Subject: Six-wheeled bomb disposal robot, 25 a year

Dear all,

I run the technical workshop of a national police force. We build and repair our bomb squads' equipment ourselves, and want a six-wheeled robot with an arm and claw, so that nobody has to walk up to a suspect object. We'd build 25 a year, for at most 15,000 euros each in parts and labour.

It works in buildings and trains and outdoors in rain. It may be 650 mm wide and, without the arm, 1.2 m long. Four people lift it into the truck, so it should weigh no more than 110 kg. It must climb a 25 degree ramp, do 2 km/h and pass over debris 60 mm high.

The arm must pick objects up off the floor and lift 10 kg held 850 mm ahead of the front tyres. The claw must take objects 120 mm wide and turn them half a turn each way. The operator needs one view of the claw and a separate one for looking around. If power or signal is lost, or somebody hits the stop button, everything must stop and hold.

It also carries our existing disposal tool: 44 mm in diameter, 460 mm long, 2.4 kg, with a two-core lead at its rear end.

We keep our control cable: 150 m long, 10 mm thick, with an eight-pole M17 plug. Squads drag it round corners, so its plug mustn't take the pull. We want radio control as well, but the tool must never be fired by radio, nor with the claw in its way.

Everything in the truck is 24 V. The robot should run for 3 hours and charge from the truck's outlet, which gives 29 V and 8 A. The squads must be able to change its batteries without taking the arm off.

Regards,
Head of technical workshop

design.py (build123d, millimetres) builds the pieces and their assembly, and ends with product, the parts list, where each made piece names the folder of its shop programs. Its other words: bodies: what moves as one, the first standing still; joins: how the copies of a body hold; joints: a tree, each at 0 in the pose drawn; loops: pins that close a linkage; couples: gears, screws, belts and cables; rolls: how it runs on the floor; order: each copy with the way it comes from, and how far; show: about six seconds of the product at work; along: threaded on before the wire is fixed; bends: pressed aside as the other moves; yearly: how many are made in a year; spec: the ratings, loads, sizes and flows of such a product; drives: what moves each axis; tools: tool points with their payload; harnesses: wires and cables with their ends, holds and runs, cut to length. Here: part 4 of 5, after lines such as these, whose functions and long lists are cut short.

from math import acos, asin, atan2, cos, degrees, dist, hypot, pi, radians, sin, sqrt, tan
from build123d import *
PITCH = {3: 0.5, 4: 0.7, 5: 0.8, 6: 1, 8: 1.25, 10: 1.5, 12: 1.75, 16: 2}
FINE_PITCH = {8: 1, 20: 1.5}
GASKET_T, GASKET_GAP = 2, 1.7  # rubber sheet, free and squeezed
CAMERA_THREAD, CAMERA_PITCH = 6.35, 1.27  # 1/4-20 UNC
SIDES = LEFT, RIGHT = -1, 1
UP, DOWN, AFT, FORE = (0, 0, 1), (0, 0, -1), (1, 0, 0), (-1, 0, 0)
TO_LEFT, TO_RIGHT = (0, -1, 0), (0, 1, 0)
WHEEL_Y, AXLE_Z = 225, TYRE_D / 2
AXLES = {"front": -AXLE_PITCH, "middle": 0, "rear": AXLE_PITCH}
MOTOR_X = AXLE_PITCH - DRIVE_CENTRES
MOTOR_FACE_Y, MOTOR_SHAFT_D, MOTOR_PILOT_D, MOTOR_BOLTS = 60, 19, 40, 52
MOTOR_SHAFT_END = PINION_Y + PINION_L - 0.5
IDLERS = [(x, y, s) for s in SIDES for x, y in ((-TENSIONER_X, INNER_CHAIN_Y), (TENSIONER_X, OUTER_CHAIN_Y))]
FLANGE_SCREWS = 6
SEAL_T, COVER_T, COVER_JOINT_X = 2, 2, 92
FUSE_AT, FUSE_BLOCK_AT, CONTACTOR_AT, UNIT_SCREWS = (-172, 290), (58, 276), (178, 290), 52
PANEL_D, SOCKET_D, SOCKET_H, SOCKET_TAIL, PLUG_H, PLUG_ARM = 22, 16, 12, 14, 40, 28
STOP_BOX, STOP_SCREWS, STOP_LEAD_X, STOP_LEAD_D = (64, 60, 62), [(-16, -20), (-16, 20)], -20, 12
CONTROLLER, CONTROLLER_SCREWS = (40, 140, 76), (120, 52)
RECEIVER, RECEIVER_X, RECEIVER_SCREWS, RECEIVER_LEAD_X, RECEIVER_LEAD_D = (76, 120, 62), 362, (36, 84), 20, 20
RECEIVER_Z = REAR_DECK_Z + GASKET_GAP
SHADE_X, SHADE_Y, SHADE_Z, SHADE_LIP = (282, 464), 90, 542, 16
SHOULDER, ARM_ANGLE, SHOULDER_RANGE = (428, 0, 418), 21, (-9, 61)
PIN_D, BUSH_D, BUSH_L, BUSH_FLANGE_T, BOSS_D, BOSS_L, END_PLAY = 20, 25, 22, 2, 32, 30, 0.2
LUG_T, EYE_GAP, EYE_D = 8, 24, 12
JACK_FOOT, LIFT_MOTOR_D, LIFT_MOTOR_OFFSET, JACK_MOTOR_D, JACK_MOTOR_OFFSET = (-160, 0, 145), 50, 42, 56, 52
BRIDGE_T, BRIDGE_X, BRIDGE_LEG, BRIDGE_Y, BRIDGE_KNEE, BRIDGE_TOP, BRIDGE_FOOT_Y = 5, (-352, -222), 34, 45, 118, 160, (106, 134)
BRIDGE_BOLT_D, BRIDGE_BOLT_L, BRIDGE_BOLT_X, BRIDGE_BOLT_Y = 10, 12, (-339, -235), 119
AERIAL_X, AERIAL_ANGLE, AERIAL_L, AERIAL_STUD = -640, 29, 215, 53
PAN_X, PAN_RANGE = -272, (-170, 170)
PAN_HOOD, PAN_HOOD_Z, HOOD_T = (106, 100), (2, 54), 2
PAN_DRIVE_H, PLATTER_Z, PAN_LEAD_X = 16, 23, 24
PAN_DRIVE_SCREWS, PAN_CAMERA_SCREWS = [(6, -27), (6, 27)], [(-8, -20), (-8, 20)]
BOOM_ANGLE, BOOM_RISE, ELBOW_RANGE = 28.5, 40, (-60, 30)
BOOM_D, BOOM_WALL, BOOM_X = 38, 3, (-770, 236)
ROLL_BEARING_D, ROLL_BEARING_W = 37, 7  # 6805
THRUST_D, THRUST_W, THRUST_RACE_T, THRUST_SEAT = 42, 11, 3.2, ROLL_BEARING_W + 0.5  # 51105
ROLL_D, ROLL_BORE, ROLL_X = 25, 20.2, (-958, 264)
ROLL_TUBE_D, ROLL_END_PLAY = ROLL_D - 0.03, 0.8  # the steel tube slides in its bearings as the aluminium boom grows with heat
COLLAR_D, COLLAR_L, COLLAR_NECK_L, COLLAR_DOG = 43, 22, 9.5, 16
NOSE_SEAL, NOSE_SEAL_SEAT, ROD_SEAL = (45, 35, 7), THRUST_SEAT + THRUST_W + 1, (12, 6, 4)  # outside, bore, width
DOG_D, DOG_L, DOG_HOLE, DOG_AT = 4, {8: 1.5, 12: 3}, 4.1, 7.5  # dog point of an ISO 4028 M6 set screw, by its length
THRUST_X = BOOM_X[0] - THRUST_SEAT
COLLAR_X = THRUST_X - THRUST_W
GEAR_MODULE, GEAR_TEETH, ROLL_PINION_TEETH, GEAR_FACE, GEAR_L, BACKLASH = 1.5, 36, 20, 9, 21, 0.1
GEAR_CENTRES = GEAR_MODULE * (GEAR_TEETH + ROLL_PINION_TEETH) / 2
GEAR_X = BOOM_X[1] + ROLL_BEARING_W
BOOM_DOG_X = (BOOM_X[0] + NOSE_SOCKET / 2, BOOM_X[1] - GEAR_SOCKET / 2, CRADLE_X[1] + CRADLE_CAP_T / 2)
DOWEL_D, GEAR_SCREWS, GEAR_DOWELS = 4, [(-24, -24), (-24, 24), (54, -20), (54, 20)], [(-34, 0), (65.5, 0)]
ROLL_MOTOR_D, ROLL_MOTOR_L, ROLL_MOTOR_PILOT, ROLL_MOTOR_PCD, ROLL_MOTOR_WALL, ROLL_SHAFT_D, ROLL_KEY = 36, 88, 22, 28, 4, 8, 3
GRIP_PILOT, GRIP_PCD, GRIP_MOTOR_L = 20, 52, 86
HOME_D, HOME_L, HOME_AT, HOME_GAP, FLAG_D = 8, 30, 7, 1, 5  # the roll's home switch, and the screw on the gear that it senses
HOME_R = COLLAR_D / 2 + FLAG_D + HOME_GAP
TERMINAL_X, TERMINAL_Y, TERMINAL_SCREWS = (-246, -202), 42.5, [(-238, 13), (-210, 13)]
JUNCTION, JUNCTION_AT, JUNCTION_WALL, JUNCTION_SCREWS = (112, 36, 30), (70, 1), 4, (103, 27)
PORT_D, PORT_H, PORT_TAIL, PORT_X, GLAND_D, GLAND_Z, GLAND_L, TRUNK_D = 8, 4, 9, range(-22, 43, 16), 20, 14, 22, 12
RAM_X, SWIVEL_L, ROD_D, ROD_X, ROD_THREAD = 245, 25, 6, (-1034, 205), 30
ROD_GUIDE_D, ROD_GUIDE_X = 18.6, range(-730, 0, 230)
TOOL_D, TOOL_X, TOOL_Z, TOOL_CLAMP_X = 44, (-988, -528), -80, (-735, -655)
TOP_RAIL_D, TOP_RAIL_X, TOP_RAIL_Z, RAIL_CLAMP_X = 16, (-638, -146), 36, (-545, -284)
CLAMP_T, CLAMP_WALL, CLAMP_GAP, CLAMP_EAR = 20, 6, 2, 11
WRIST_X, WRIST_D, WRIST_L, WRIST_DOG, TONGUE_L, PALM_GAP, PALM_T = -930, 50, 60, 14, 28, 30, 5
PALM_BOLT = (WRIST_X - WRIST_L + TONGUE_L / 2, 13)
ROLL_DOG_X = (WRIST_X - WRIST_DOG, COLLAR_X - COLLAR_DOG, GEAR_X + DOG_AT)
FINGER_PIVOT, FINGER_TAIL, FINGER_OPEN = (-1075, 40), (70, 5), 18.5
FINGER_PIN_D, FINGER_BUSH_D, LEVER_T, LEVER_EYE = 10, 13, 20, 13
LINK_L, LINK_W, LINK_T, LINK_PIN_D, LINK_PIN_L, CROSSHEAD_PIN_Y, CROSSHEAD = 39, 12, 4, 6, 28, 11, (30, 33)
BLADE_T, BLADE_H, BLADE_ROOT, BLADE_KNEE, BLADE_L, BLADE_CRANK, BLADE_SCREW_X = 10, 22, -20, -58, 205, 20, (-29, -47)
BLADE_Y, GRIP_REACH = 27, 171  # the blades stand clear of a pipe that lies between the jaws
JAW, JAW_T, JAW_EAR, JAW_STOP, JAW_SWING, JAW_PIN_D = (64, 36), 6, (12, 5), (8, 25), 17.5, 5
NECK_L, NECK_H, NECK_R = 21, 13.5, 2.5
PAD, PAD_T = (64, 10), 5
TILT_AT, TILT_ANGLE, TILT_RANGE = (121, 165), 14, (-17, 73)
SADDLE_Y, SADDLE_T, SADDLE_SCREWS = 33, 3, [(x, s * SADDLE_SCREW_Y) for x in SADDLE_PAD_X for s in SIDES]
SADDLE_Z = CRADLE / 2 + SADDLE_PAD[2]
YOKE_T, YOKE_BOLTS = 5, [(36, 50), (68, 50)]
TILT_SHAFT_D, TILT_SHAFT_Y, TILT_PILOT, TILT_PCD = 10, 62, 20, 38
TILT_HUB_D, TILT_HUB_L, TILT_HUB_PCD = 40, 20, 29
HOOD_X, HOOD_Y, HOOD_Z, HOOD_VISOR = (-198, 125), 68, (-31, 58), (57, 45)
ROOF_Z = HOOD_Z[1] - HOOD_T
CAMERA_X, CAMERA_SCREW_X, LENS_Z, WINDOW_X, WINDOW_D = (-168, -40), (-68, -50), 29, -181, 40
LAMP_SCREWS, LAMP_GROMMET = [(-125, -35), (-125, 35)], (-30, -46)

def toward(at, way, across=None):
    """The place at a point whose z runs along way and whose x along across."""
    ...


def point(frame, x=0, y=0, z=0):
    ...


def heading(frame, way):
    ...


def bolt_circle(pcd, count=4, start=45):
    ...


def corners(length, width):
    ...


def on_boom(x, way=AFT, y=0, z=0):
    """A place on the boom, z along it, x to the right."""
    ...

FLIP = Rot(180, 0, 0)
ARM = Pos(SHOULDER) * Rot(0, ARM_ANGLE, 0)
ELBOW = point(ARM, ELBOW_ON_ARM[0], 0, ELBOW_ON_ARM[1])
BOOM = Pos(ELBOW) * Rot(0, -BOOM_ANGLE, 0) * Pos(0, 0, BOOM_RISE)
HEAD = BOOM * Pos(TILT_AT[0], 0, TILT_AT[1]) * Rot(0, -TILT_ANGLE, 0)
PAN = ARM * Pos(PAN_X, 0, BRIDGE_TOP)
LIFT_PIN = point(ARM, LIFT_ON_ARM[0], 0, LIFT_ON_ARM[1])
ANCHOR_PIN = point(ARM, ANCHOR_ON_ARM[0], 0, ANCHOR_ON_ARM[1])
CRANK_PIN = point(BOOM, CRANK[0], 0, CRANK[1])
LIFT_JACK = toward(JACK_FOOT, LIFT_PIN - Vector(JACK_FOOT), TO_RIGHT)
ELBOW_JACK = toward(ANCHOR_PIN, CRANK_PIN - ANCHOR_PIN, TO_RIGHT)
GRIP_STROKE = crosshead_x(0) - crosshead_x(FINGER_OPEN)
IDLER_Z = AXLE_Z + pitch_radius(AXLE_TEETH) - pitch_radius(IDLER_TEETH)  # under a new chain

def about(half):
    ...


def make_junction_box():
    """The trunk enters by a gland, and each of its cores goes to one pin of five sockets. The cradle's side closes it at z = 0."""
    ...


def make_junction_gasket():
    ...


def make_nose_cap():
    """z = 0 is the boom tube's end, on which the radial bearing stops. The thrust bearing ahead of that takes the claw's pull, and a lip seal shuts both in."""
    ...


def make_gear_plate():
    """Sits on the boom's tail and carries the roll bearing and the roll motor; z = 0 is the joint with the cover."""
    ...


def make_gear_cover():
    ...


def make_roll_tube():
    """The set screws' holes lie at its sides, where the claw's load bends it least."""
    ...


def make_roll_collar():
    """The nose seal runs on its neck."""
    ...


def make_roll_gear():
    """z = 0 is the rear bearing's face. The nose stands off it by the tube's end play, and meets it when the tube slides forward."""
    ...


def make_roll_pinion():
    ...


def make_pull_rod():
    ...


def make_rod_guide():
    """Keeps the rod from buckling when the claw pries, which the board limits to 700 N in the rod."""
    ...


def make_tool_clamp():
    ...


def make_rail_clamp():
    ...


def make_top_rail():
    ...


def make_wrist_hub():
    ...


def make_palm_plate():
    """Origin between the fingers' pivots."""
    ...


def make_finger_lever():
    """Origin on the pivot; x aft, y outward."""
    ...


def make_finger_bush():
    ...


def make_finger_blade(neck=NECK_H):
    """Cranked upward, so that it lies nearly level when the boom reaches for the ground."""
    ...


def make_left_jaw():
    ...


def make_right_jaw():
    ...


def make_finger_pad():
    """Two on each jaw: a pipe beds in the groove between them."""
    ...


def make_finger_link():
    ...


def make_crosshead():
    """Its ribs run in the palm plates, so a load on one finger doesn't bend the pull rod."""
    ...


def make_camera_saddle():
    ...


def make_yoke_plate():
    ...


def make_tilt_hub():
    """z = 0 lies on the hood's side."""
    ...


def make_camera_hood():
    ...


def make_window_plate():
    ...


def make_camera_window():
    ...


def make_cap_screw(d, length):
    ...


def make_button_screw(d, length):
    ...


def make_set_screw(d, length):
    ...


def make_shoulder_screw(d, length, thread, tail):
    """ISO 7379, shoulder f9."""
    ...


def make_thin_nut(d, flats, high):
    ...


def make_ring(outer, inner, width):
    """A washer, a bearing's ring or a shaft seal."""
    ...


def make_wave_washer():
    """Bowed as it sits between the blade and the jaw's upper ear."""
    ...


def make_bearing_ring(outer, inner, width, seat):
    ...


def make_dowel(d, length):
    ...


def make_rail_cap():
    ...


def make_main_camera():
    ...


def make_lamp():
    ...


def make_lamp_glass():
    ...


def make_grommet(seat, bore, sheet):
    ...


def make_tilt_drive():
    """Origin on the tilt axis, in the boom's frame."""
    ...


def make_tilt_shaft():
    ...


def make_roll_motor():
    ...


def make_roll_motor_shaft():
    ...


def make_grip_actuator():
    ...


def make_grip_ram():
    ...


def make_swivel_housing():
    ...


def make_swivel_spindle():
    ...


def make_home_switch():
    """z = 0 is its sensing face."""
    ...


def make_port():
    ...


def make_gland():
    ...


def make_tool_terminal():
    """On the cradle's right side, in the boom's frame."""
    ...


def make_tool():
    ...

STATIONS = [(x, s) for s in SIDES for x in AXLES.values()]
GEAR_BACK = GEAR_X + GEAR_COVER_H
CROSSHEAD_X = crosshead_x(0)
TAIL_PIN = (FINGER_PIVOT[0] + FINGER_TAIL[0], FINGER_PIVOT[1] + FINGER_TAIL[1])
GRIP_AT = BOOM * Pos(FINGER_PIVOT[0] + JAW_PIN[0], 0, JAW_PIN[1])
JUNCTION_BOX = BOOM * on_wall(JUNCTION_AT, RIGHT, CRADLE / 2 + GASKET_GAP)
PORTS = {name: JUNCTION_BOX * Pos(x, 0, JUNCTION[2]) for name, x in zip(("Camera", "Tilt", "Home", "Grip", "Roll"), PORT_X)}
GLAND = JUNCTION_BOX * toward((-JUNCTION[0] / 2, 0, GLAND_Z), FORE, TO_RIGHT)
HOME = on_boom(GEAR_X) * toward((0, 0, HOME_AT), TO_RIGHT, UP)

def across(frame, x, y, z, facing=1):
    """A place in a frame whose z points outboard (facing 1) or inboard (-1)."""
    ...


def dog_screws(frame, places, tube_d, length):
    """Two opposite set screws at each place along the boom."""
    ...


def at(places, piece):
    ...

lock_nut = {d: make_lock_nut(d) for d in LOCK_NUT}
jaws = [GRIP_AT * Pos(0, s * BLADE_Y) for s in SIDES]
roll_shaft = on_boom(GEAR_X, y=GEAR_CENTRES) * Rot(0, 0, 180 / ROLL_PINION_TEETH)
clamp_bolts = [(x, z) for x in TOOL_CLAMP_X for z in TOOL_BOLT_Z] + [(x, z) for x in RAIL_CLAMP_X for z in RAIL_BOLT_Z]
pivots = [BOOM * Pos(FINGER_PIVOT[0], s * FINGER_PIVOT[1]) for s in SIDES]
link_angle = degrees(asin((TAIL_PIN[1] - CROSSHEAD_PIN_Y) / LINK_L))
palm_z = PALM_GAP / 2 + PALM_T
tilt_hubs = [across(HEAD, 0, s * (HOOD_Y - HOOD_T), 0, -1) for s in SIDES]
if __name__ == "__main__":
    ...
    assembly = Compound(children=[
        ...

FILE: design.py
        on_boom(BOOM_X[0], FORE) * make_nose_cap(),  # Nose cap-1
        on_boom(GEAR_X) * make_gear_plate(),  # Gear plate-1
        *dog_screws(BOOM, BOOM_DOG_X, BOOM_D, 8),  # Boom set screw
        *at([on_boom(BOOM_X[0], FORE), on_boom(BOOM_X[1])], make_bearing_ring(ROLL_BEARING_D, 29.2, ROLL_BEARING_W, ROLL_BEARING_D)),  # Roll bearing outer
        *at([on_boom(BOOM_X[0], FORE), on_boom(BOOM_X[1])], make_bearing_ring(28.8, ROLL_D, ROLL_BEARING_W, ROLL_D)),  # Roll bearing inner
        on_boom(THRUST_X, FORE) * make_ring(THRUST_D, ROLL_D + 1, THRUST_RACE_T),  # Thrust bearing seat-1
        on_boom(COLLAR_X) * make_ring(THRUST_D, ROLL_D, THRUST_W - THRUST_RACE_T - 0.05),  # Thrust bearing race-1
        on_boom(BOOM_X[0] - NOSE_SEAL_SEAT, FORE) * make_ring(*NOSE_SEAL),  # Nose seal-1
        BOOM * make_roll_tube(),  # Roll tube-1
        on_boom(COLLAR_X, FORE) * make_roll_collar(),  # Roll collar-1
        on_boom(GEAR_X) * make_roll_gear(),  # Roll gear-1
        *dog_screws(BOOM * Rot(-90, 0, 0), ROLL_DOG_X, ROLL_TUBE_D, 12),  # Roll set screw
        on_boom(GEAR_X - ROLL_MOTOR_WALL, y=GEAR_CENTRES) * make_roll_motor(),  # Roll motor-1
        roll_shaft * Pos(0, 0, -ROLL_MOTOR_WALL) * make_roll_motor_shaft(),  # Roll motor shaft-1
        *at([on_boom(GEAR_X, y=GEAR_CENTRES) * Pos(place) for place in bolt_circle(ROLL_MOTOR_PCD)], make_cap_screw(3, 10)),  # Roll motor screw
        roll_shaft * make_roll_pinion(),  # Roll pinion-1
        *at([roll_shaft * toward((0, 10, 7), TO_RIGHT), *[hub * toward((10, 0, 14), AFT) for hub in tilt_hubs]], make_set_screw(4, 6)),  # Hub set screw
        on_boom(GEAR_X) * make_gear_cover(),  # Gear cover-1
        HOME * Pos(0, 0, COLLAR_D / 2) * make_cap_screw(FLAG_D, 8),  # Flag screw-1
        HOME * Pos(0, 0, HOME_R) * make_home_switch(),  # Home switch-1
        *at([on_boom(GEAR_X - 10) * Pos(place) for place in GEAR_DOWELS], make_dowel(DOWEL_D, 16)),  # Gear dowel
        *at([on_boom(GEAR_BACK) * Pos(place) for place in GEAR_SCREWS], make_cap_screw(4, 40)),  # Gear screw
        on_boom(GEAR_BACK) * make_grip_actuator(),  # Grip actuator-1
        *at([on_boom(GEAR_BACK + 5) * Pos(place) for place in bolt_circle(GRIP_PCD, start=0)], make_button_screw(4, 10)),  # Grip screw
        on_boom(RAM_X) * make_grip_ram(),  # Grip ram-1
        on_boom(RAM_X, FORE) * make_swivel_housing(),  # Swivel housing-1
        on_boom(RAM_X, FORE) * make_swivel_spindle(),  # Swivel spindle-1
        on_boom(ROD_X[0]) * make_pull_rod(),  # Pull rod-1
        *at([on_boom(x) for x in ROD_GUIDE_X], make_rod_guide()),  # Rod guide
        *at([across(BOOM, x, ROD_D / 2 + 6, 0) for x in ROD_GUIDE_X], make_set_screw(3, 6)),  # Guide set screw
        *at([on_boom(CROSSHEAD_X + CROSSHEAD[0] / 2), on_boom(RAM_X - 2 * SWIVEL_L, FORE)], make_thin_nut(ROD_D, 10, 3)),  # Rod nut
        JUNCTION_BOX * make_junction_box(),  # Junction box-1
        JUNCTION_BOX * Pos(0, 0, -GASKET_GAP) * make_junction_gasket(),  # Junction gasket-1
        *at([JUNCTION_BOX * Pos(x, y, JUNCTION[2]) for x, y in corners(*JUNCTION_SCREWS)], make_cap_screw(3, 35)),  # Junction screw
        *at(PORTS.values(), make_port()),  # Junction socket
        GLAND * make_gland(),  # Trunk gland-1
        BOOM * make_tool_terminal(),  # Tool terminal-1
        *at([across(BOOM, x, TERMINAL_Y, z) for x, z in TERMINAL_SCREWS], make_cap_screw(3, 25)),  # Terminal screw
        *at([on_boom(x) for x in TOOL_CLAMP_X], make_tool_clamp()),  # Tool clamp
        *at([on_boom(x) for x in RAIL_CLAMP_X], make_rail_clamp()),  # Rail clamp
        *at([across(BOOM, x, -CLAMP_EAR, z) for x, z in clamp_bolts], make_cap_screw(6, 30)),  # Clamp screw
        *at([across(BOOM, x, CLAMP_EAR, z) for x, z in clamp_bolts], lock_nut[6]),  # Clamp nut
        on_boom(TOOL_X[0], z=TOOL_Z) * make_tool(),  # Tool-1
        on_boom(TOP_RAIL_X[0], z=TOP_RAIL_Z) * make_top_rail(),  # Top rail-1
        *at([on_boom(x, way, z=TOP_RAIL_Z) for x, way in zip(TOP_RAIL_X, (FORE, AFT))], make_rail_cap()),  # Top rail cap

        on_boom(WRIST_X, FORE) * make_wrist_hub(),  # Wrist hub-1
        on_boom(WRIST_X - WRIST_L) * make_ring(*ROD_SEAL),  # Rod seal-1
        *at([BOOM * Pos(FINGER_PIVOT[0], 0, z) for z in (-palm_z, PALM_GAP / 2)], make_palm_plate()),  # Palm plate
        *at([BOOM * Pos(PALM_BOLT[0], s * PALM_BOLT[1], palm_z) for s in SIDES], make_cap_screw(6, 50)),  # Palm screw
        *at([BOOM * Pos(PALM_BOLT[0], s * PALM_BOLT[1], -palm_z) * FLIP for s in SIDES], lock_nut[6]),  # Palm nut
        *at([pivot * Pos(0, 0, palm_z) for pivot in pivots], make_shoulder_screw(FINGER_PIN_D, 2 * palm_z, 8, 13)),  # Finger pin
        *at([pivot * Pos(0, 0, -palm_z) * FLIP for pivot in pivots], lock_nut[8]),  # Finger nut
        *at([pivots[0] * FLIP, pivots[1]], make_finger_lever()),  # Finger lever
        *at([pivot * toward((0, 0, s * LEVER_T / 2), (0, 0, -s)) for pivot in pivots for s in SIDES], make_finger_bush()),  # Finger bush
        *at([BOOM * Pos(FINGER_PIVOT[0], s * BLADE_Y) for s in SIDES], make_finger_blade()),  # Finger blade
        *at([across(BOOM, FINGER_PIVOT[0] + x, s * (BLADE_Y - BLADE_T / 2), 0, -1) for s in SIDES for x in BLADE_SCREW_X], make_button_screw(5, 20)),  # Blade screw
        jaws[0] * make_left_jaw(),  # Left jaw-1
        jaws[1] * make_right_jaw(),  # Right jaw-1
        *at([place * Pos(0, 0, NECK_H / 2) for place in jaws], make_wave_washer()),  # Jaw wave washer
        *at([place * Pos(0, 0, -NECK_H / 2 - JAW_EAR[1]) for place in jaws], make_dowel(JAW_PIN_D, 24)),  # Jaw pin
        *at([GRIP_AT * Rot(0, BLADE_CRANK, 0) * Pos(0, s * PAD_T / 2, z) for s in SIDES for z in about((JAW[1] - PAD[1]) / 2)], make_finger_pad()),  # Finger pad
        BOOM * Pos(CROSSHEAD_X, 0) * make_crosshead(),  # Crosshead-1
        *at([BOOM * Pos(CROSSHEAD_X, s * CROSSHEAD_PIN_Y, z * (LEVER_T + LINK_T + END_PLAY) / 2) * Rot(0, 0, s * link_angle) for s in SIDES for z in SIDES], make_finger_link()),  # Finger link
        *at([BOOM * Pos(x, s * y, -LINK_PIN_L / 2) for s in SIDES for x, y in ((CROSSHEAD_X, CROSSHEAD_PIN_Y), TAIL_PIN)], make_dowel(LINK_PIN_D, LINK_PIN_L)),  # Link pin

        BOOM * make_camera_saddle(),  # Camera saddle-1
        *at([BOOM * Pos(x, y, SADDLE_Z + SADDLE_T) for x, y in SADDLE_SCREWS], make_button_screw(5, 10)),  # Saddle screw
        *at([BOOM * Pos(0, s * (SADDLE_Y + YOKE_T / 2)) for s in SIDES], make_yoke_plate()),  # Yoke plate
        *at([across(BOOM, x, s * (SADDLE_Y + YOKE_T), z) for s in SIDES for x, z in YOKE_BOLTS], make_button_screw(5, 16)),  # Yoke screw
        *at([across(BOOM, x, s * (SADDLE_Y - SADDLE_T), z, -1) for s in SIDES for x, z in YOKE_BOLTS], lock_nut[5]),  # Yoke nut
        BOOM * Pos(TILT_AT[0], 0, TILT_AT[1]) * make_tilt_drive(),  # Tilt drive-1
        *at([across(BOOM, TILT_AT[0] + x, s * (SADDLE_Y + YOKE_T), TILT_AT[1] + z) for s in SIDES for x, z in bolt_circle(TILT_PCD, 3, 90)], make_button_screw(5, 12)),  # Tilt screw
        HEAD * make_tilt_shaft(),  # Tilt shaft-1
        *at(tilt_hubs, make_tilt_hub()),  # Tilt hub
        HEAD * make_camera_hood(),  # Camera hood-1
        *at([across(HEAD, x, s * HOOD_Y, z) for s in SIDES for x, z in bolt_circle(TILT_HUB_PCD, 3, 60)], make_button_screw(4, 8)),  # Hood screw
        HEAD * toward((WINDOW_X, 0, LENS_Z), AFT, TO_RIGHT) * make_window_plate(),  # Window plate-1
        HEAD * toward((WINDOW_X + HOOD_T, 0, LENS_Z), AFT) * make_camera_window(),  # Camera window-1
        HEAD * make_main_camera(),  # Main camera-1
        *at([HEAD * Pos(x, 0, HOOD_Z[1]) for x in CAMERA_SCREW_X], make_button_screw(CAMERA_THREAD, 9.5)),  # Camera screw
        HEAD * make_lamp(),  # Lamp-1
        HEAD * toward((-168, 0, HOOD_Z[1] + 37), (-74, 0, -16), TO_RIGHT) * make_lamp_glass(),  # Lamp glass-1
        *at([HEAD * Pos(x, y, ROOF_Z) * FLIP for x, y in LAMP_SCREWS], make_button_screw(6, 12)),  # Lamp screw
        HEAD * Pos(*LAMP_GROMMET, ROOF_Z) * make_grommet(12, 5, HOOD_T),  # Grommet-1
    ])


# ================================================================ Product: pieces

SHEET, BAR, STEEL, STAINLESS = "aluminium 5052-H32", "aluminium 6061-T6", "mild steel S235", "stainless steel 304"
WHITE, BLACK, GOLD, ZINC, DARK = "#f1f1ea paint", "#1d1d1f paint", "brass", "zinc steel", "blackened steel"
MADE = {
    (SHEET, WHITE): ["Belly", "Left side", "Right side", "Ledge", "Jack lug", "Motor bearer", "Bulkhead", "Battery hatch",
                     "Front cover", "Rear cover", "Slot rim", "Sunshade", "Mast arm", "Pan hood", "Camera saddle", "Camera hood", "Window plate"],
    (SHEET, "aluminium"): ["Tray", "Pan chassis", "Battery bar"],
    (BAR, WHITE): ["Deck beam", "Floor beam", "Battery stop", "Tray lug", "Lap strip", "Shoulder tube", "Arm member", "Arm boss", "Cross tube", "Lift lug", "Elbow lug", "Bridge seat"],
    (BAR, "aluminium"): ["Bearing housing", "Bolt sleeve", "Tilt hub"],
    (BAR, "#55565a paint"): ["Left jaw", "Right jaw"],
    (BAR, "#665f4c paint"): ["Gear plate", "Gear cover"],
    (BAR, BLACK): ["Boom tube", "Cradle tube", "Cradle cap", "Cradle collar", "Saddle pad", "Pivot block", "Crank plate", "Nose cap", "Junction box", "Tool clamp", "Rail clamp", "Top rail", "Wrist hub", "Palm plate", "Yoke plate"],
    ("aluminium 7075-T6", BLACK): ["Finger lever"],
    ("aluminium 7075-T6", "#55565a paint"): ["Finger blade"],
    ("aluminium 7075-T6", WHITE): ["Mast rod"],
    (STEEL, WHITE): ["Mast socket", "Mast plug", "Bridge boss"],
    (STEEL, ZINC): ["Nut ring", "Bearing spacer", "Front idler post", "Rear idler post"],
    ("structural steel S355", WHITE): ["Left rail", "Right rail", "Rail tab", "Bridge"],
    ("structural steel S355", ZINC): ["Left motor bracket", "Right motor bracket", "Tensioner"],
    ("steel C45", DARK): ["Axle", "Sprocket", "Front sprocket", "Chain wheel", "Roll gear", "Roll pinion"],
    (STAINLESS, "stainless steel"): ["End washer", "Shoulder pin", "Elbow pin", "Pull rod", "Finger link"],
    (STAINLESS, BLACK): ["Roll collar"],
    ("alloy steel 42CrMo4", BLACK): ["Roll tube"],  # tempered as sold; painted only between collar and wrist hub
    ("phosphor bronze", "bronze"): ["Pivot bush", "Finger bush", "Crosshead"],
    ("acetal (POM)", "white plastic"): ["Chain guide", "Rod guide"],
    ("acrylic", "clear"): ["Pan window", "Camera window"],
    ("rubber NBR", "black rubber"): ["Finger pad"],
    ("rubber EPDM", "black rubber"): ["Slot apron", "Battery mat", "Receiver gasket", "Stop gasket", "Junction gasket"],
    ("FR4", "green plastic"): ["Control board"],
}
STANDARD = {
    "ISO4762 M3x8": ["Board screw"], "ISO4762 M3x10": ["Roll motor screw"], "ISO4762 M4x40": ["Gear screw"], "ISO4762 M6x16": ["Mast screw"],
    "ISO4762 M6x30": ["Clamp screw"], "ISO4762 M6x50": ["Palm screw"], "ISO4762 M5x20": ["Housing screw"], "ISO4762 M3x25": ["Terminal screw"],
    "ISO4762 M3x35": ["Junction screw"], "ISO4762 M5x8": ["Flag screw"],
    "ISO7380 M4x8": ["Pan hood screw", "Vent screw", "Hood screw"], "ISO7380 M4x10": ["Pan screw", "Grip screw"], "ISO7380 M6x12": ["Lamp screw"],
    "ISO7380 M5x10": ["Saddle screw"], "ISO7380 M5x12": ["Wall screw", "Receiver screw", "Tilt screw", "Tray screw", "Stop screw", "Controller screw"],
    "ISO7380 M5x16": ["Cover screw", "Yoke screw"], "ISO7380 M5x20": ["Blade screw"], "ISO7380 M6x16": ["Rail screw", "Gearmotor screw"],
    "ISO4017 M6x25": ["Bracket screw"], "ISO4017 M10x65": ["Tensioner bolt"], "ISO4017 M10x45": ["Rear tensioner bolt"],
    "ISO4017 M6x16": ["Hatch screw"], "ROD M6x195": ["Battery rod"], "ISO4017 M8x20": ["End bolt"],
    "ISO4026 M3x6": ["Guide set screw"], "ISO4026 M4x6": ["Hub set screw"], "ISO4026 M6x10": ["Mast set screw"],
    "ISO7040 M5": ["Yoke nut"], "ISO7040 M6": ["Battery nut", "Arm nut", "Clamp nut", "Palm nut"],
    "ISO7040 M8": ["Finger nut", "Bridge nut"], "ISO7040 M10": ["Jack nut", "Anchor nut", "Tensioner nut", "Eye nut"], "ISO7040 M16": ["Wheel nut"], "ISO4035 M6": ["Rod nut"],
    "ISO7089 M6": ["Bracket washer"], "ISO7089 M8": ["Bridge washer"], "DIN137 M5": ["Jaw wave washer"], "ISO2338 4x16": ["Gear dowel"], "ISO2338 5x24": ["Jaw pin"], "ISO2338 6x28": ["Link pin"],
    "STANDOFF M3x12": ["Standoff"], "CLINCH M4": ["Pan hood nut"], "CLINCH M6": ["Rail nut", "Hatch nut"],
    "BEARING 6005": ["Axle bearing outer", "Axle bearing inner"], "BEARING 6805": ["Roll bearing outer", "Roll bearing inner"],
}
BLACKENED = ["Wheel nut", "Wall screw", "Receiver screw", "Flag screw", "Bracket screw", "Vent screw"]


def thread(d, start, way, length, male=False, pitch=None):
    return {"male": male, "d": d, "pitch": pitch or PITCH[d], "from": start, "to": Vector(start) + Vector(way) * length}


def bought(name, finish, grams, *threads, material="steel C45", **more):
    return {"bought": name, "finish": finish, "material": material, "grams": grams, **({"threads": list(threads)} if threads else {}), **more}


def dog_screw(length):
    return bought(f"set screw with dog point, ISO 4028 M6 x {length}", DARK, round(0.14 * length, 1), thread(6, (0, 0, 0), DOWN, length - DOG_L[length], True))


def shoulder_screw(d, length, size, tail, finish=ZINC):
    return bought(f"shoulder screw ISO 7379 {d} x {length}, M{size}", finish, round(0.007 * d * d * (length + 20)), thread(size, (0, 0, -length), DOWN, tail, True), material="alloy steel 42CrMo4")


def gearmotor(side):
    return bought(GEARMOTOR, BLACK, 6200, *[thread(6, (x, side * MOTOR_FACE_Y, z), (0, -side, 0), 14) for x, z in corners(MOTOR_BOLTS, MOTOR_BOLTS)], material="aluminium A380")


def wall_unit(name, grams):
    return bought(name, "black plastic", grams, *[thread(5, (x, 0, 0), UP, 10) for x in about(UNIT_SCREWS / 2)], material="PA6-GF30 V0")


WHEEL = "wheel 13 x 5.00-6, knobby tyre on an aluminium rim with a 25 mm keyed hub"
GEARMOTOR = "worm gear motor 24 V 400 W 3000 rpm, 40:1, with spring-applied brake"
LIFT_UNIT = "linear actuator 24 V 5 A, 2500 N, 305 mm stroke, 17 mm/s, self-locking, with limit switches and potentiometer"
ELBOW_UNIT = "linear actuator 24 V 7 A, 4500 N, 250 mm stroke, 13 mm/s, self-locking, with limit switches and potentiometer"
ROLL_UNIT = "planetary gear motor 24 V 15 W, 280:1, 6 Nm, keyed shaft, with spring-applied brake"
GRIP_UNIT = "linear actuator 24 V 1.5 A, 1500 N, 25 mm stroke, 4 mm/s, self-locking, with adjustable limit switches"
TILT_UNIT = "worm gear motor 24 V 8 W, 5 Nm, 2.5 rpm, shaft at both ends, with end switches"
PAN_UNIT = "pan drive, worm gear motor 24 V 4 W, 2 Nm, with end switches and a four-way slip ring"
SWIVEL = "thrust swivel with ball bearing, M8 to M6, 3 kN"
IDLER = "idler sprocket 08B-1, 15 teeth, on a sealed ball bearing with 10 mm bore"
THRUST_BEARING = "thrust ball bearing 51105, 25 x 42 x 11"
CHAIN_BEARING = "double-row ball bearing 3205-2RS, 25 x 52 x 20.6, static rating 14 kN"
STOP_UNIT = "emergency stop button 40 mm in a box with lead, IP66, latching, one opening contact 24 V 6 A"
STACK = "mushroom vent M22 with flame gauze"
FOAM_TAPE = "self-adhesive EPDM foam tape, 3 mm"
LAMP = "LED work lamp 12 V 9 W"
SOCKET_THREAD = thread(SOCKET_D, (0, 0, 0), DOWN, SOCKET_TAIL, True, 1.5)
UNITS = {
    "Rim": bought(WHEEL, WHITE, 600, material=BAR),
    "Tyre": bought(WHEEL, "black rubber", 1900, material="rubber NR"),
    "Wheel washer": bought("heavy washer DIN 7349 17 x 40 x 6", DARK, 48),
    "Axle seal": bought("shaft seal DIN 3760 30 x 47 x 7", "black rubber", 14, material="rubber NBR"),
    "Chain bearing outer": bought(CHAIN_BEARING, "steel", 115, material="bearing steel 100Cr6"),
    "Chain bearing inner": bought(CHAIN_BEARING, "steel", 60, material="bearing steel 100Cr6"),
    "Nose seal": bought("shaft seal with dust lip DIN 3760 AS 35 x 45 x 7", "black rubber", 9, material="rubber NBR"),
    "Rod seal": bought("metal-cased rod wiper seal 6 x 12 x 4", "black rubber", 1, material="rubber NBR"),
    "Key": bought("parallel key DIN 6885 A 8 x 7 x 32", "steel", 13),
    "Sprocket key": bought("parallel key DIN 6885 AB 8 x 7 x 40", "steel", 17),
    "Idler": bought(IDLER, ZINC, 130),
    "Idler race": bought(IDLER, "steel", 9),
    **{name: bought("large washer ISO 7093 10.5 x 30 x 2.5", "stainless steel", 12, material=STAINLESS) for name in ("Tensioner washer", "Eye washer")},
    "Arm washer": bought("heavy washer DIN 7349 6.4 x 17 x 3", "stainless steel", 4.6, material=STAINLESS),
    "Eye bolt": bought("swivelling eye bolt M10 x 20, 400 kg in any direction", ZINC, 110, thread(10, (0, 0, 0), DOWN, 20, True), material="alloy steel 42CrMo4"),
    "Motor sprocket": bought("sprocket 08B-1, 15 teeth, hub 45, 28 long, bore 19 with keyway", DARK, 340),
    "Drive chain": bought("roller chain 08B-1, 40 links", "steel", 350),
    "Axle chain": bought("roller chain 08B-1, 74 links", "steel", 650),
    "Left gearmotor": gearmotor(LEFT),
    "Right gearmotor": gearmotor(RIGHT),
    "Gearmotor shaft": bought(GEARMOTOR, "steel", 280, thread(8, (0, 0, MOTOR_SHAFT_END), DOWN, 20)),
    "Battery": bought("lithium iron phosphate battery U1, 12.8 V 35 Ah, built to work in series, 60 A, and 108 A for 10 s", "dark grey plastic", 5000, material="ABS"),
    "Pole boot": bought("insulating boot for an M6 lug", "black rubber", 4, material="rubber EPDM"),
    "Main fuse": wall_unit("MIDI fuse 70 A 32 V in a covered holder", 70),
    "Contactor": wall_unit("sealed contactor 24 V coil, 100 A", 320),
    "Fuse block": wall_unit("covered three-way blade fuse block on a 100 A through bus, 32 V: 20 A, 10 A and 5 A", 90),
    "Isolator": bought("battery isolator switch 32 V 100 A with key", "black plastic", 140, thread(PANEL_D, (0, 0, 0), DOWN, 13, True, 1.5), material="PA6-GF30 V0"),
    "Arming switch": bought("key switch 22 mm, IP67, 24 V 6 A; the key comes out when it is off", "black plastic", 45, thread(PANEL_D, (0, 0, 0), DOWN, 14, True, 1.5), material="PA6"),
    "Stop box": bought(STOP_UNIT, "black plastic", 120, *[thread(5, (x, y, 0), UP, 12) for x, y in STOP_SCREWS], material="PC"),
    "Stop button": bought(STOP_UNIT, "#c0281e plastic", 30, material="PA6"),
    "Panel nut": bought("panel nut M22 x 1.5", "black plastic", 3, thread(PANEL_D, (0, 0, 0), UP, 5, pitch=1.5), material="PA6"),
    "Socket": bought("M17 panel socket, IP67", "nickel", 22, SOCKET_THREAD, thread(17, (0, 0, 3), UP, SOCKET_H - 3, True, 1), material="brass C360"),
    "Charge socket": bought("two-pole deck socket 32 V 10 A with screw cap", GOLD, 150, SOCKET_THREAD, material="brass C360"),
    "Socket nut": bought("lock nut M16 x 1.5", "nickel", 4, thread(SOCKET_D, (0, 0, 0), UP, 3, pitch=1.5), material="brass C360"),
    "Angled plug": bought("M17 angled plug, IP67", "nickel", 55, thread(17, (0, 0, 3), UP, SOCKET_H - 3, pitch=1), material="zinc"),
    "Straight plug": bought("M17 straight plug, IP67", "nickel", 40, thread(17, (0, 0, 3), UP, SOCKET_H - 3, pitch=1), material="zinc"),
    "Tether clamp": bought("wire-mesh cable grip with a bail that opens, for 10 mm cable, 2 kN", "stainless steel", 25, material=STAINLESS),
    "Tie mount": bought("self-adhesive cable tie mount 25 x 25", "white plastic", 2, material="PA6"),
    "Vent": bought("louvred air inlet with gauze", "black plastic", 10, material="ASA"),
    "Breather": bought("breather plug M16 x 1.5", "black plastic", 5, thread(SOCKET_D, (0, 0, 0), DOWN, 10, True, 1.5), material="PA6"),
    "Vent stack": bought(STACK, "white plastic", 8, thread(PANEL_D, (0, 0, 0), DOWN, 7, True, 1.5), material="ASA"),
    "Vent cap": bought(STACK, "black plastic", 3, material="ASA"),
    "Deck seal": bought(FOAM_TAPE, "dark grey rubber", 22, material="foam"),
    "Joint seal": bought(f"{FOAM_TAPE}, 15 wide", "dark grey rubber", 2, material="foam"),
    "Battery packing": bought(f"{FOAM_TAPE}, 60 wide", "dark grey rubber", 16, material="foam"),
    "Cover spacer": bought("spacer ring 8 x 5.3 x 2", "aluminium", 0.2, material=BAR),
    "Drive controller": bought("two-channel PWM motor controller 24 V, its current limited to 25 A a channel, and to 45 A for 10 s", "aluminium", 650,
                               *[thread(5, (x, y, 0), UP, 12) for x, y in corners(*CONTROLLER_SCREWS)], material=BAR),
    "Receiver": bought("command receiver and video sender 12 V 4 W, RS-485, IP67", WHITE, 850,
                       *[thread(5, (x, y, z), way, 12) for x, y in corners(*RECEIVER_SCREWS) for z, way in ((0, UP), (SHADE_Z - COVER_T - RECEIVER_Z, DOWN))], material="aluminium A380"),
    "Aerial": bought("stud-mounted UHF aerial with lead", "#5c554e plastic", 90, thread(6, (0, 0, 20 - AERIAL_STUD), DOWN, 20, True), material="PA6"),
    "Tube plug": bought("ribbed end plug for 40 x 25 tube", "white plastic", 5, material="LDPE"),
    "Rail cap": bought("ribbed end plug for 16 mm tube, white", "white plastic", 1, material="LDPE"),
    "Top rail cap": bought("ribbed end plug for 16 mm tube, black", "black plastic", 1, material="LDPE"),
    "Lift jack": bought(LIFT_UNIT, GOLD, 2000, material="aluminium A380"),
    "Lift jack motor": bought(LIFT_UNIT, BLACK, 1000),
    "Lift rod": bought(LIFT_UNIT, "chrome", 650),
    "Elbow jack": bought(ELBOW_UNIT, "#d8c39a paint", 1900, material="aluminium A380"),
    "Elbow jack motor": bought(ELBOW_UNIT, BLACK, 1000),
    "Elbow rod": bought(ELBOW_UNIT, "chrome", 750),
    "Jack pin": shoulder_screw(EYE_D, EYE_GAP + 2 * LUG_T, 10, 16),
    "Anchor pin": shoulder_screw(EYE_D, 2 * (BRIDGE_Y + BRIDGE_T), 10, 16, DARK),
    "Bridge bolt": shoulder_screw(BRIDGE_BOLT_D, BRIDGE_BOLT_L, 8, 13, DARK),
    "Finger pin": shoulder_screw(FINGER_PIN_D, PALM_GAP + 2 * PALM_T, 8, 13),
    "Pan drive": bought(PAN_UNIT, BLACK, 210, *[thread(4, (x, y, 0), UP, 10) for x, y in PAN_DRIVE_SCREWS], material=BAR),
    "Pan platter": bought(PAN_UNIT, "aluminium", 60, *[thread(4, (x, y, PLATTER_Z), DOWN, 6.5) for x, y in PAN_CAMERA_SCREWS], material=BAR),
    "Small camera": bought("wide-angle colour camera 12 V 1.5 W", BLACK, 60, material=BAR),
    "Roll motor": bought(ROLL_UNIT, "steel", 480, *[thread(3, (x, y, 0), DOWN, 8) for x, y in bolt_circle(ROLL_MOTOR_PCD)]),
    "Roll motor shaft": bought(ROLL_UNIT, "steel", 15),
    "Thrust bearing seat": bought(THRUST_BEARING, "steel", 21, material="bearing steel 100Cr6"),
    "Thrust bearing race": bought(THRUST_BEARING, "steel", 35, material="bearing steel 100Cr6"),
    "Grip actuator": bought(GRIP_UNIT, "#6f6a60 paint", 480, material=BAR),
    "Grip ram": bought(GRIP_UNIT, "steel", 55, thread(8, (0, 0, 0), DOWN, 9, True)),
    "Swivel housing": bought(SWIVEL, "steel", 30, thread(8, (0, 0, 0), UP, 11)),
    "Swivel spindle": bought(SWIVEL, "steel", 35, thread(ROD_D, (0, 0, 2 * SWIVEL_L), DOWN, 14)),
    "Home switch": bought("inductive proximity switch M8 x 1 with lock nut and lead, 2 mm, PNP, normally open, 10 to 30 V 200 mA, IP67", "black plastic", 15,
                          thread(HOME_D, (0, 0, 0), UP, HOME_L, True, FINE_PITCH[HOME_D]), material="brass C360"),
    "Junction socket": bought("M8 panel socket with O-ring and solder cups, IP67, 3 to 6 poles", "nickel", 6, thread(PORT_D, (0, 0, 0), DOWN, PORT_TAIL, True, FINE_PITCH[PORT_D]), material="brass C360"),
    "Trunk gland": bought("cable gland M20 x 1.5 with an insert for two cables, IP68", "nickel", 30, thread(GLAND_D, (0, 0, 0), DOWN, 7, True, FINE_PITCH[GLAND_D]), material="brass C360"),
    "Tool terminal": bought("two-pole spring terminal box with lead, IP65", "black plastic", 35, material="PA6-GF30"),
    "Tool": bought("carried EOD tool, outline only", "#77746e paint", 2400, material=STAINLESS, prop=True),
    "Tilt drive": bought(TILT_UNIT, BLACK, 620, *[thread(5, (x, s * SADDLE_Y, z), (0, -s, 0), 10) for s in SIDES for x, z in bolt_circle(TILT_PCD, 3, 90)], material="aluminium A380"),
    "Tilt shaft": bought(TILT_UNIT, "steel", 75),
    "Main camera": bought("zoom colour camera 12 V 5 W, sealed, with lamp outlet", BLACK, 480,
                          *[thread(CAMERA_THREAD, (x, 0, ROOF_Z), DOWN, 10, pitch=CAMERA_PITCH) for x in CAMERA_SCREW_X], material=BAR),
    "Boom set screw": dog_screw(8),
    "Roll set screw": dog_screw(12),
    "Camera screw": bought("button head screw 1/4-20 x 3/8", ZINC, 4, thread(CAMERA_THREAD, (0, 0, 0), DOWN, 9.5, True, CAMERA_PITCH)),
    "Lamp": bought(LAMP, "#2b2c2e paint", 320, *[thread(6, (x, y, HOOD_Z[1]), UP, 12) for x, y in LAMP_SCREWS], material="aluminium A380"),
    "Lamp glass": bought(LAMP, "clear", 10, material="PC"),
    "Grommet": bought("grommet for a 12 mm hole", "black rubber", 1, material="rubber EPDM"),
    "Bulkhead grommet": bought("grommet for a 26 mm hole", "black rubber", 3, material="rubber NBR"),
}
PIECES = {
    **{name: {"folder": name.lower().replace(" ", "_"), "material": material, "finish": finish} for (material, finish), names in MADE.items() for name in names},
    **{name: {"bought": size, "finish": DARK if name in BLACKENED else "steel" if "BEARING" in size else "stainless steel"} for size, names in STANDARD.items() for name in names},
    **UNITS,
}
PIECES["Rear floor beam"] = {**PIECES["Floor beam"], "folder": "rear_floor_beam"}
PIECES["Pull rod"]["threads"] = [thread(ROD_D, (0, 0, 0), UP, ROD_THREAD, True), thread(ROD_D, (0, 0, ROD_X[1] - ROD_X[0]), DOWN, ROD_THREAD, True)]
PIECES["Crosshead"]["threads"] = [thread(ROD_D, (CROSSHEAD[0] / 2, 0, 0), FORE, CROSSHEAD[0])]
PIECES["Camera hood"]["inside"] = BLACK


# ================================================================ Product: bodies, joins and joints

def some(name, first=1, last=None):
    return [f"{name}-{k}" for k in range(first, (last or first) + 1)]


def nth(name, k, each):
    """The k-th set of so many copies."""
    return some(name, each * (k - 1) + 1, each * k)


def one(*names):
    return [f"{name}-1" for name in names]


def joined(how, first, *others):
    return [[first, other, how] for other in others]


def hinge(name, on, moves, where, axis=TO_RIGHT, **more):
    return {"name": name, "type": "hinge", "on": on, "moves": moves, "at": where, "axis": axis, **more}


def slide(name, on, moves, where, axis, **more):
    return {**hinge(name, on, moves, where, axis, **more), "type": "slide"}


SIDE_NAMES = {1: "left", 2: "right"}
WHEELS = dict(enumerate([f"{side} {axle} wheel" for side in SIDE_NAMES.values() for axle in AXLES], 1))
SPROCKETS = {1: ["Front sprocket-1"], 2: ["Sprocket-2", "Sprocket-1"], 3: ["Sprocket-3", "Chain wheel-1"],
             4: ["Front sprocket-2"], 5: ["Sprocket-5", "Sprocket-4"], 6: ["Sprocket-6", "Chain wheel-2"]}
IDLER_NAMES = dict(enumerate([f"{side} {chain} idler" for side in SIDE_NAMES.values() for chain in ("front", "rear")], 1))
BOOM_AFT, BOOM_UP, ARM_UP, HEAD_UP = heading(BOOM, AFT), heading(BOOM, UP), heading(ARM, UP), heading(HEAD, UP)

BODIES = {
    "hull": one("Belly"),
    **{wheel: [f"{name}-{k}" for name in ("Axle", "Key", "Sprocket key", "Bearing spacer", "End washer", "End bolt", "Rim", "Tyre", "Wheel washer", "Wheel nut")]
       + [f"Axle bearing inner-{k}", f"Chain bearing inner-{k}"] + SPROCKETS[k] for k, wheel in WHEELS.items()},
    **{idler: [f"Idler-{k}"] for k, idler in IDLER_NAMES.items()},
    **{f"{side} drive": [f"Gearmotor shaft-{k}", f"Motor sprocket-{k}", f"End washer-{6 + k}", f"End bolt-{6 + k}"] for k, side in SIDE_NAMES.items()},
    "arm": [copy for name in ("Arm member", "Arm boss", "Cross tube", "Lift lug", "Elbow lug", "Tube plug", "Pivot bush", "Bridge boss", "Pan screw") for copy in some(name, 1, 2)]
    + one("Elbow pin", "Bridge", "Anchor pin", "Anchor nut", "Aerial", "Arm washer", "Arm nut", "Pan drive") + some("End washer", 11, 12) + some("End bolt", 11, 12)
    + ["Jack pin-2", "Jack nut-2"] + some("Bridge bolt", 1, 4) + some("Bridge washer", 1, 4) + some("Bridge nut", 1, 4) + some("Bridge seat", 1, 2) + some("Bolt sleeve", 1, 2) + some("Tie mount", 10, 13),
    "lift jack": one("Lift jack", "Lift jack motor"),
    "lift rod": one("Lift rod"),
    "elbow jack": one("Elbow jack", "Elbow jack motor"),
    "elbow rod": one("Elbow rod"),
    "small camera": one("Pan platter", "Pan chassis", "Small camera", "Pan hood", "Pan window") + some("Pan screw", 3, 4) + some("Pan hood screw", 1, 4) + some("Pan hood nut", 1, 4),
    "boom": one("Boom tube", "Cradle tube", "Pivot block", "Nose cap", "Gear plate", "Gear cover", "Roll motor", "Grip actuator", "Tool", "Top rail", "Camera saddle", "Tilt drive")
    + one("Cradle cap", "Cradle collar", "Thrust bearing seat", "Nose seal", "Home switch", "Tool terminal", "Junction box", "Junction gasket", "Trunk gland")
    + [copy for name, count in {"Saddle pad": 3, "Crank plate": 2, "Boom set screw": 6, "Roll bearing outer": 2, "Roll motor screw": 4, "Gear dowel": 2, "Gear screw": 4,
                                "Grip screw": 4, "Terminal screw": 2, "Tool clamp": 2, "Rail clamp": 2, "Top rail cap": 2, "Clamp screw": 8, "Clamp nut": 8, "Saddle screw": 6,
                                "Junction screw": 4, "Junction socket": 5, "Yoke plate": 2, "Yoke screw": 4, "Yoke nut": 4, "Tilt screw": 6}.items() for copy in some(name, 1, count)]
    + some("Pivot bush", 3, 4) + ["Jack pin-3", "Jack nut-3"],
    "wrist": one("Roll tube", "Thrust bearing race", "Roll collar", "Roll gear", "Flag screw", "Wrist hub", "Rod seal") + some("Roll set screw", 1, 6)
    + [copy for name in ("Roll bearing inner", "Palm plate", "Palm screw", "Palm nut", "Finger pin", "Finger nut") for copy in some(name, 1, 2)],
    "roll pinion": one("Roll motor shaft", "Roll pinion", "Hub set screw"),
    "grip ram": one("Grip ram", "Swivel housing"),
    "pull rod": one("Pull rod", "Swivel spindle", "Crosshead") + some("Rod guide", 1, 4) + some("Guide set screw", 1, 4) + some("Rod nut", 1, 2),

    **{f"{side} finger": [f"Finger lever-{k}", f"Finger blade-{k}"] + nth("Finger bush", k, 2) + nth("Blade screw", k, 2) for k, side in SIDE_NAMES.items()},
    **{f"{side} jaw": [f"{side.title()} jaw-1", f"Jaw pin-{k}", f"Jaw wave washer-{k}"] + nth("Finger pad", k, 2) for k, side in SIDE_NAMES.items()},
    **{f"{side} link": nth("Finger link", k, 2) + nth("Link pin", k, 2) for k, side in SIDE_NAMES.items()},
    "main camera": one("Tilt shaft", "Camera hood", "Window plate", "Camera window", "Main camera", "Lamp", "Lamp glass", "Grommet")
    + some("Tilt hub", 1, 2) + some("Hub set screw", 2, 3) + some("Hood screw", 1, 6) + some("Camera screw", 1, 2) + some("Lamp screw", 1, 2),
}

JOINS = [
    *joined("weld", "Belly-1", "Left side-1", "Right side-1", "Deck beam-2", "Battery stop-1", "Floor beam-1", "Rear floor beam-1"),
    *[[plate, member, "weld"] for plate in one("Belly", "Left side", "Right side") for member in ("Bulkhead-1", *some("Motor bearer", 1, 2))],
    *joined("weld", "Left side-1", "Ledge-1", "Tray lug-1", "Shoulder tube-1", "Floor beam-1"),
    *joined("weld", "Right side-1", "Ledge-2", "Tray lug-2", "Shoulder tube-1", "Floor beam-1"),
    *[[beam, ledge, "weld"] for beam in some("Deck beam", 1, 2) for ledge in some("Ledge", 1, 2)],
    *joined("weld", "Floor beam-1", *some("Jack lug", 1, 2)),
    *joined("weld", "Rear cover-1", "Lap strip-1"),
    *joined("glue", "Deck seal-1", *some("Ledge", 1, 2), *some("Deck beam", 1, 2)),
    *joined("glue", "Lap strip-1", "Joint seal-1"),
    *joined("glue", "Slot rim-1", "Front cover-1", "Slot apron-1"),
    *joined("glue", "Belly-1", "Battery mat-1"),
    *joined("glue", "Battery hatch-1", "Battery mat-2"),
    *[join for k in (1, 2) for join in joined("press", f"Battery-{k}", *nth("Pole boot", k, 2))],
    *[[f"Battery-{k}", f"Battery packing-{k}", "glue"] for k in (1, 2)],
    *joined("press", "Floor beam-1", *some("Chain guide", 1, 2)),
    *joined("linked", "Tether clamp-1", "Eye bolt-1"),
    *joined("weld", "Left rail-1", *some("Rail tab", 1, 2), "Mast socket-1"),
    *joined("weld", "Right rail-1", *some("Rail tab", 3, 4)),
    *joined("press", "Left rail-1", *some("Rail cap", 1, 2)),
    *joined("press", "Right rail-1", *some("Rail cap", 3, 4)),
    *joined("press", "Top rail-1", *some("Top rail cap", 1, 2)),
    *joined("weld", "Mast socket-1", "Mast plug-1"),
    *[join for k in WHEELS for join in joined("press", f"Bearing housing-{k}", f"Axle bearing outer-{k}", f"Chain bearing outer-{k}", f"Axle seal-{k}")
      + joined("press", f"Axle-{k}", f"Axle bearing inner-{k}", f"Chain bearing inner-{k}")],
    *joined("press", "Belly-1", *some("Rail nut", 1, 8), *some("Hatch nut", 1, 6)),
    *joined("glue", "Left side-1", *some("Tie mount", 1, 3)),
    *joined("glue", "Right side-1", *some("Tie mount", 4, 9)),
    *joined("press", "Tray-1", *some("Standoff", 1, 6)),
    *[join for k in SIDE_NAMES for join in joined("weld", f"Arm member-{k}", f"Arm boss-{k}", f"Bridge seat-{k}", *some("Cross tube", 1, 2)) + joined("glue", f"Arm member-{k}", f"Bolt sleeve-{k}")
      + joined("press", f"Arm member-{k}", f"Tube plug-{k}") + joined("press", f"Arm boss-{k}", f"Pivot bush-{k}")],
    *joined("weld", "Cross tube-1", *some("Lift lug", 1, 2)),
    *joined("glue", "Arm member-2", *some("Tie mount", 10, 13)),  # with epoxy
    *joined("weld", "Cross tube-2", *some("Elbow lug", 1, 2)),
    *joined("weld", "Bridge-1", *some("Bridge boss", 1, 2)),
    *joined("glue", "Pan hood-1", "Pan window-1"),
    *joined("press", "Pan chassis-1", *some("Pan hood nut", 1, 4)),
    *joined("weld", "Cradle tube-1", "Cradle cap-1", "Cradle collar-1", "Pivot block-1", *some("Crank plate", 1, 2), *some("Saddle pad", 1, 3)),
    *joined("glue", "Boom tube-1", "Cradle cap-1", "Cradle collar-1"),
    *joined("press", "Pivot block-1", *some("Pivot bush", 3, 4)),
    *joined("glue", "Boom tube-1", "Nose cap-1", "Gear plate-1"),  # retaining compound takes up the sockets' play
    *joined("press", "Nose cap-1", "Roll bearing outer-1", "Nose seal-1"),
    *joined("press", "Wrist hub-1", "Rod seal-1"),
    *joined("glue", "Roll tube-1", "Roll collar-1", "Wrist hub-1"),  # retaining compound keeps water out of these seats
    *joined("press", "Gear plate-1", "Roll bearing outer-2", *some("Gear dowel", 1, 2)),
    *[[clamp, tube, "clamp"] for name, held in (("Tool clamp", "Tool-1"), ("Rail clamp", "Top rail-1")) for clamp in some(name, 1, 2) for tube in ("Boom tube-1", held)],
    *[join for k, side in SIDE_NAMES.items() for join in joined("press", f"Finger lever-{k}", *nth("Finger bush", k, 2))
      + joined("press", f"{side.title()} jaw-1", f"Jaw pin-{k}") + joined("glue", f"{side.title()} jaw-1", *nth("Finger pad", k, 2))],
    *[[link, pin, "press"] for k in SIDE_NAMES for link in nth("Finger link", k, 2) for pin in nth("Link pin", k, 2)],
    *joined("weld", "Camera hood-1", "Window plate-1"),
    *joined("glue", "Window plate-1", "Camera window-1"),
]

JOINTS = [
    *[hinge(wheel, "hull", wheel, (x, s * WHEEL_Y, AXLE_Z), TO_LEFT) for wheel, (x, s) in zip(WHEELS.values(), STATIONS)],
    *[hinge(f"{side} drive", "hull", f"{side} drive", (MOTOR_X, s * MOTOR_FACE_Y, AXLE_Z), TO_LEFT) for side, s in zip(SIDE_NAMES.values(), SIDES)],
    *[hinge(idler, "hull", idler, (x, s * y, IDLER_Z), TO_LEFT) for idler, (x, y, s) in zip(IDLER_NAMES.values(), IDLERS)],
    hinge("shoulder", "hull", "arm", SHOULDER, range=SHOULDER_RANGE),
    hinge("lift jack foot", "hull", "lift jack", JACK_FOOT, range=[-1.5, 4.5]),
    slide("lift stroke", "lift jack", "lift rod", LIFT_PIN, heading(LIFT_JACK, UP), range=[-39, 266]),
    hinge("elbow", "arm", "boom", ELBOW, range=ELBOW_RANGE, after={"shoulder": 55}),
    hinge("elbow jack anchor", "arm", "elbow jack", ANCHOR_PIN, range=[-18, 12]),
    slide("elbow stroke", "elbow jack", "elbow rod", CRANK_PIN, heading(ELBOW_JACK, UP), range=[-201, 49]),
    hinge("pan", "arm", "small camera", point(PAN), ARM_UP, range=PAN_RANGE),
    hinge("tilt", "boom", "main camera", point(HEAD), range=TILT_RANGE),
    hinge("wrist roll", "boom", "wrist", point(BOOM, COLLAR_X), BOOM_AFT, range=[-180, 180]),
    hinge("roll pinion", "boom", "roll pinion", point(BOOM, GEAR_X, GEAR_CENTRES), BOOM_AFT),
    slide("grip", "boom", "grip ram", point(BOOM, RAM_X), -BOOM_AFT, range=[0, round(GRIP_STROKE, 1)]),
    hinge("swivel", "grip ram", "pull rod", point(BOOM, RAM_X - SWIVEL_L), BOOM_AFT),
    *[joint for (k, side), s in zip(SIDE_NAMES.items(), SIDES) for joint in (
        hinge(f"{side} finger", "wrist", f"{side} finger", point(BOOM, FINGER_PIVOT[0], s * FINGER_PIVOT[1]), BOOM_UP * -s, range=[0, FINGER_OPEN]),
        hinge(f"{side} jaw", f"{side} finger", f"{side} jaw", point(GRIP_AT, 0, s * BLADE_Y), BOOM_UP * s, range=[0, JAW_SWING], after={"grip": round(GRIP_STROKE)},
              holds_by=[f"Jaw wave washer-{k}", f"Finger blade-{k}"]),
        hinge(f"{side} link", f"{side} finger", f"{side} link", point(BOOM, TAIL_PIN[0], s * TAIL_PIN[1]), BOOM_UP * -s, range=[0, 30]))],
]
LOOPS = [
    {"between": ["lift rod", "arm"], "at": LIFT_PIN, "axis": TO_RIGHT},
    {"between": ["elbow rod", "boom"], "at": CRANK_PIN, "axis": TO_RIGHT},
    *[{"between": [f"{side} link", "pull rod"], "at": point(BOOM, CROSSHEAD_X, s * CROSSHEAD_PIN_Y), "axis": BOOM_UP} for side, s in zip(SIDE_NAMES.values(), SIDES)],
]
COUPLES = [
    *[couple for k, side in SIDE_NAMES.items() for couple in (
        {"follows": f"{side} rear wheel", "drive": f"{side} drive", "between": [f"Chain wheel-{k}", f"Motor sprocket-{k}"], "belt": f"Drive chain-{k}"},
        {"follows": f"{side} middle wheel", "drive": f"{side} rear wheel", "between": some("Sprocket", 3 * k - 1, 3 * k), "belt": f"Axle chain-{2 * k}"},
        {"follows": f"{side} front wheel", "drive": f"{side} middle wheel", "between": [f"Front sprocket-{k}", f"Sprocket-{3 * k - 2}"], "belt": f"Axle chain-{2 * k - 1}"},
        {"follows": f"{side} front idler", "drive": f"{side} middle wheel", "between": [f"Idler-{2 * k - 1}", f"Sprocket-{3 * k - 2}"], "belt": f"Axle chain-{2 * k - 1}"},
        {"follows": f"{side} rear idler", "drive": f"{side} rear wheel", "between": [f"Idler-{2 * k}", f"Sprocket-{3 * k}"], "belt": f"Axle chain-{2 * k}"})],
    {"follows": "roll pinion", "drive": "wrist roll", "ratio": -GEAR_TEETH / ROLL_PINION_TEETH, "between": one("Roll pinion", "Roll gear")},
]
# Torques: 400 W at 3000 rpm x 40 x 0.7 at the gearmotors; each jack's force on its shortest lever.
# On a longer lever, which its potentiometer tells, the board limits the jack's current, read on a shunt, to the same torque.
DRIVES = [
    {"joint": "left drive", "by": ["Left gearmotor-1", "Gearmotor shaft-1"], "rated": 35, "peak": 70, "speed": 450, "brake": True},
    {"joint": "right drive", "by": ["Right gearmotor-1", "Gearmotor shaft-2"], "rated": 35, "peak": 70, "speed": 450, "brake": True},
    {"joint": "shoulder", "by": one("Lift jack", "Lift rod"), "rated": 480, "peak": 600, "speed": 4, "brake": True},
    {"joint": "elbow", "by": one("Elbow jack", "Elbow rod"), "rated": 230, "peak": 290, "speed": 5, "brake": True},
    {"joint": "wrist roll", "by": one("Roll motor", "Roll motor shaft"), "rated": 10, "peak": 18, "speed": 36, "brake": True},
    {"joint": "grip", "by": one("Grip actuator", "Grip ram"), "rated": 1500, "peak": 1800, "speed": 4, "brake": True},
    {"joint": "tilt", "by": one("Tilt drive", "Tilt shaft"), "rated": 5, "peak": 8, "speed": 15, "brake": True},
    {"joint": "pan", "by": one("Pan drive", "Pan platter"), "rated": 2, "peak": 3, "speed": 20, "brake": True},
]


# ================================================================ Product: order of assembly

def put(copies, *moves):
    """A step; the moves lead from its place outward, each as a vector in mm."""
    step = {"put": [copies] if isinstance(copies, str) else copies}
    if len(moves) == 1:
        return {**step, "from": Vector(moves[0]).normalized(), "travel": round(Vector(moves[0]).length)}
    return {**step, "path": list(moves)} if moves else step


def group(name, *steps):
    return {"group": name, "steps": list(steps)}


def both(name, each, reach, first=0, then=()):
    """Two steps: so many copies from the left, and as many from the right. A negative reach brings them from the middle."""
    return [put(some(name, first + each * k + 1, first + each * (k + 1)), (0, s * reach, 0), *then) for k, s in enumerate(SIDES)]


def opposite(name, first, reach=40):
    """Two steps: a copy from under the boom and one from above."""
    return [put(f"{name}-{first + k}", BOOM_UP * s * reach) for k, s in enumerate(SIDES)]


OUT_OF_HULL = (0, 0, 450)
FROM_BOW, FROM_STERN, UNDER_BULKHEAD = [((x, 0, 0), OUT_OF_HULL) for x in (30, -70, -110)]


def axle_steps(k):
    out = Vector(0, STATIONS[k - 1][1], 0)
    lift = [UNDER_BULKHEAD, FROM_BOW, (OUT_OF_HULL,)][k % 3]
    bearing = lambda name: [f"{name} bearing outer-{k}", f"{name} bearing inner-{k}"]
    return [
        group(f"axle {k}", put(f"Bearing housing-{k}"), put(bearing("Axle"), out * 40), put(f"Axle seal-{k}", out * 30), put(f"Axle-{k}", out * 120),
              put(f"Bearing spacer-{k}", out * -100), put(bearing("Chain"), out * -70), put([f"Key-{k}", f"Sprocket key-{k}"], (0, 0, 60))),
        put(f"@axle {k}", out * 60),
        put(f"Nut ring-{k}", out * -60, *lift),
        put(nth("Housing screw", k, FLANGE_SCREWS), out * 160),
        *[put(copy, out * -60, *lift) for copy in (*SPROCKETS[k], f"End washer-{k}", f"End bolt-{k}")],
    ]
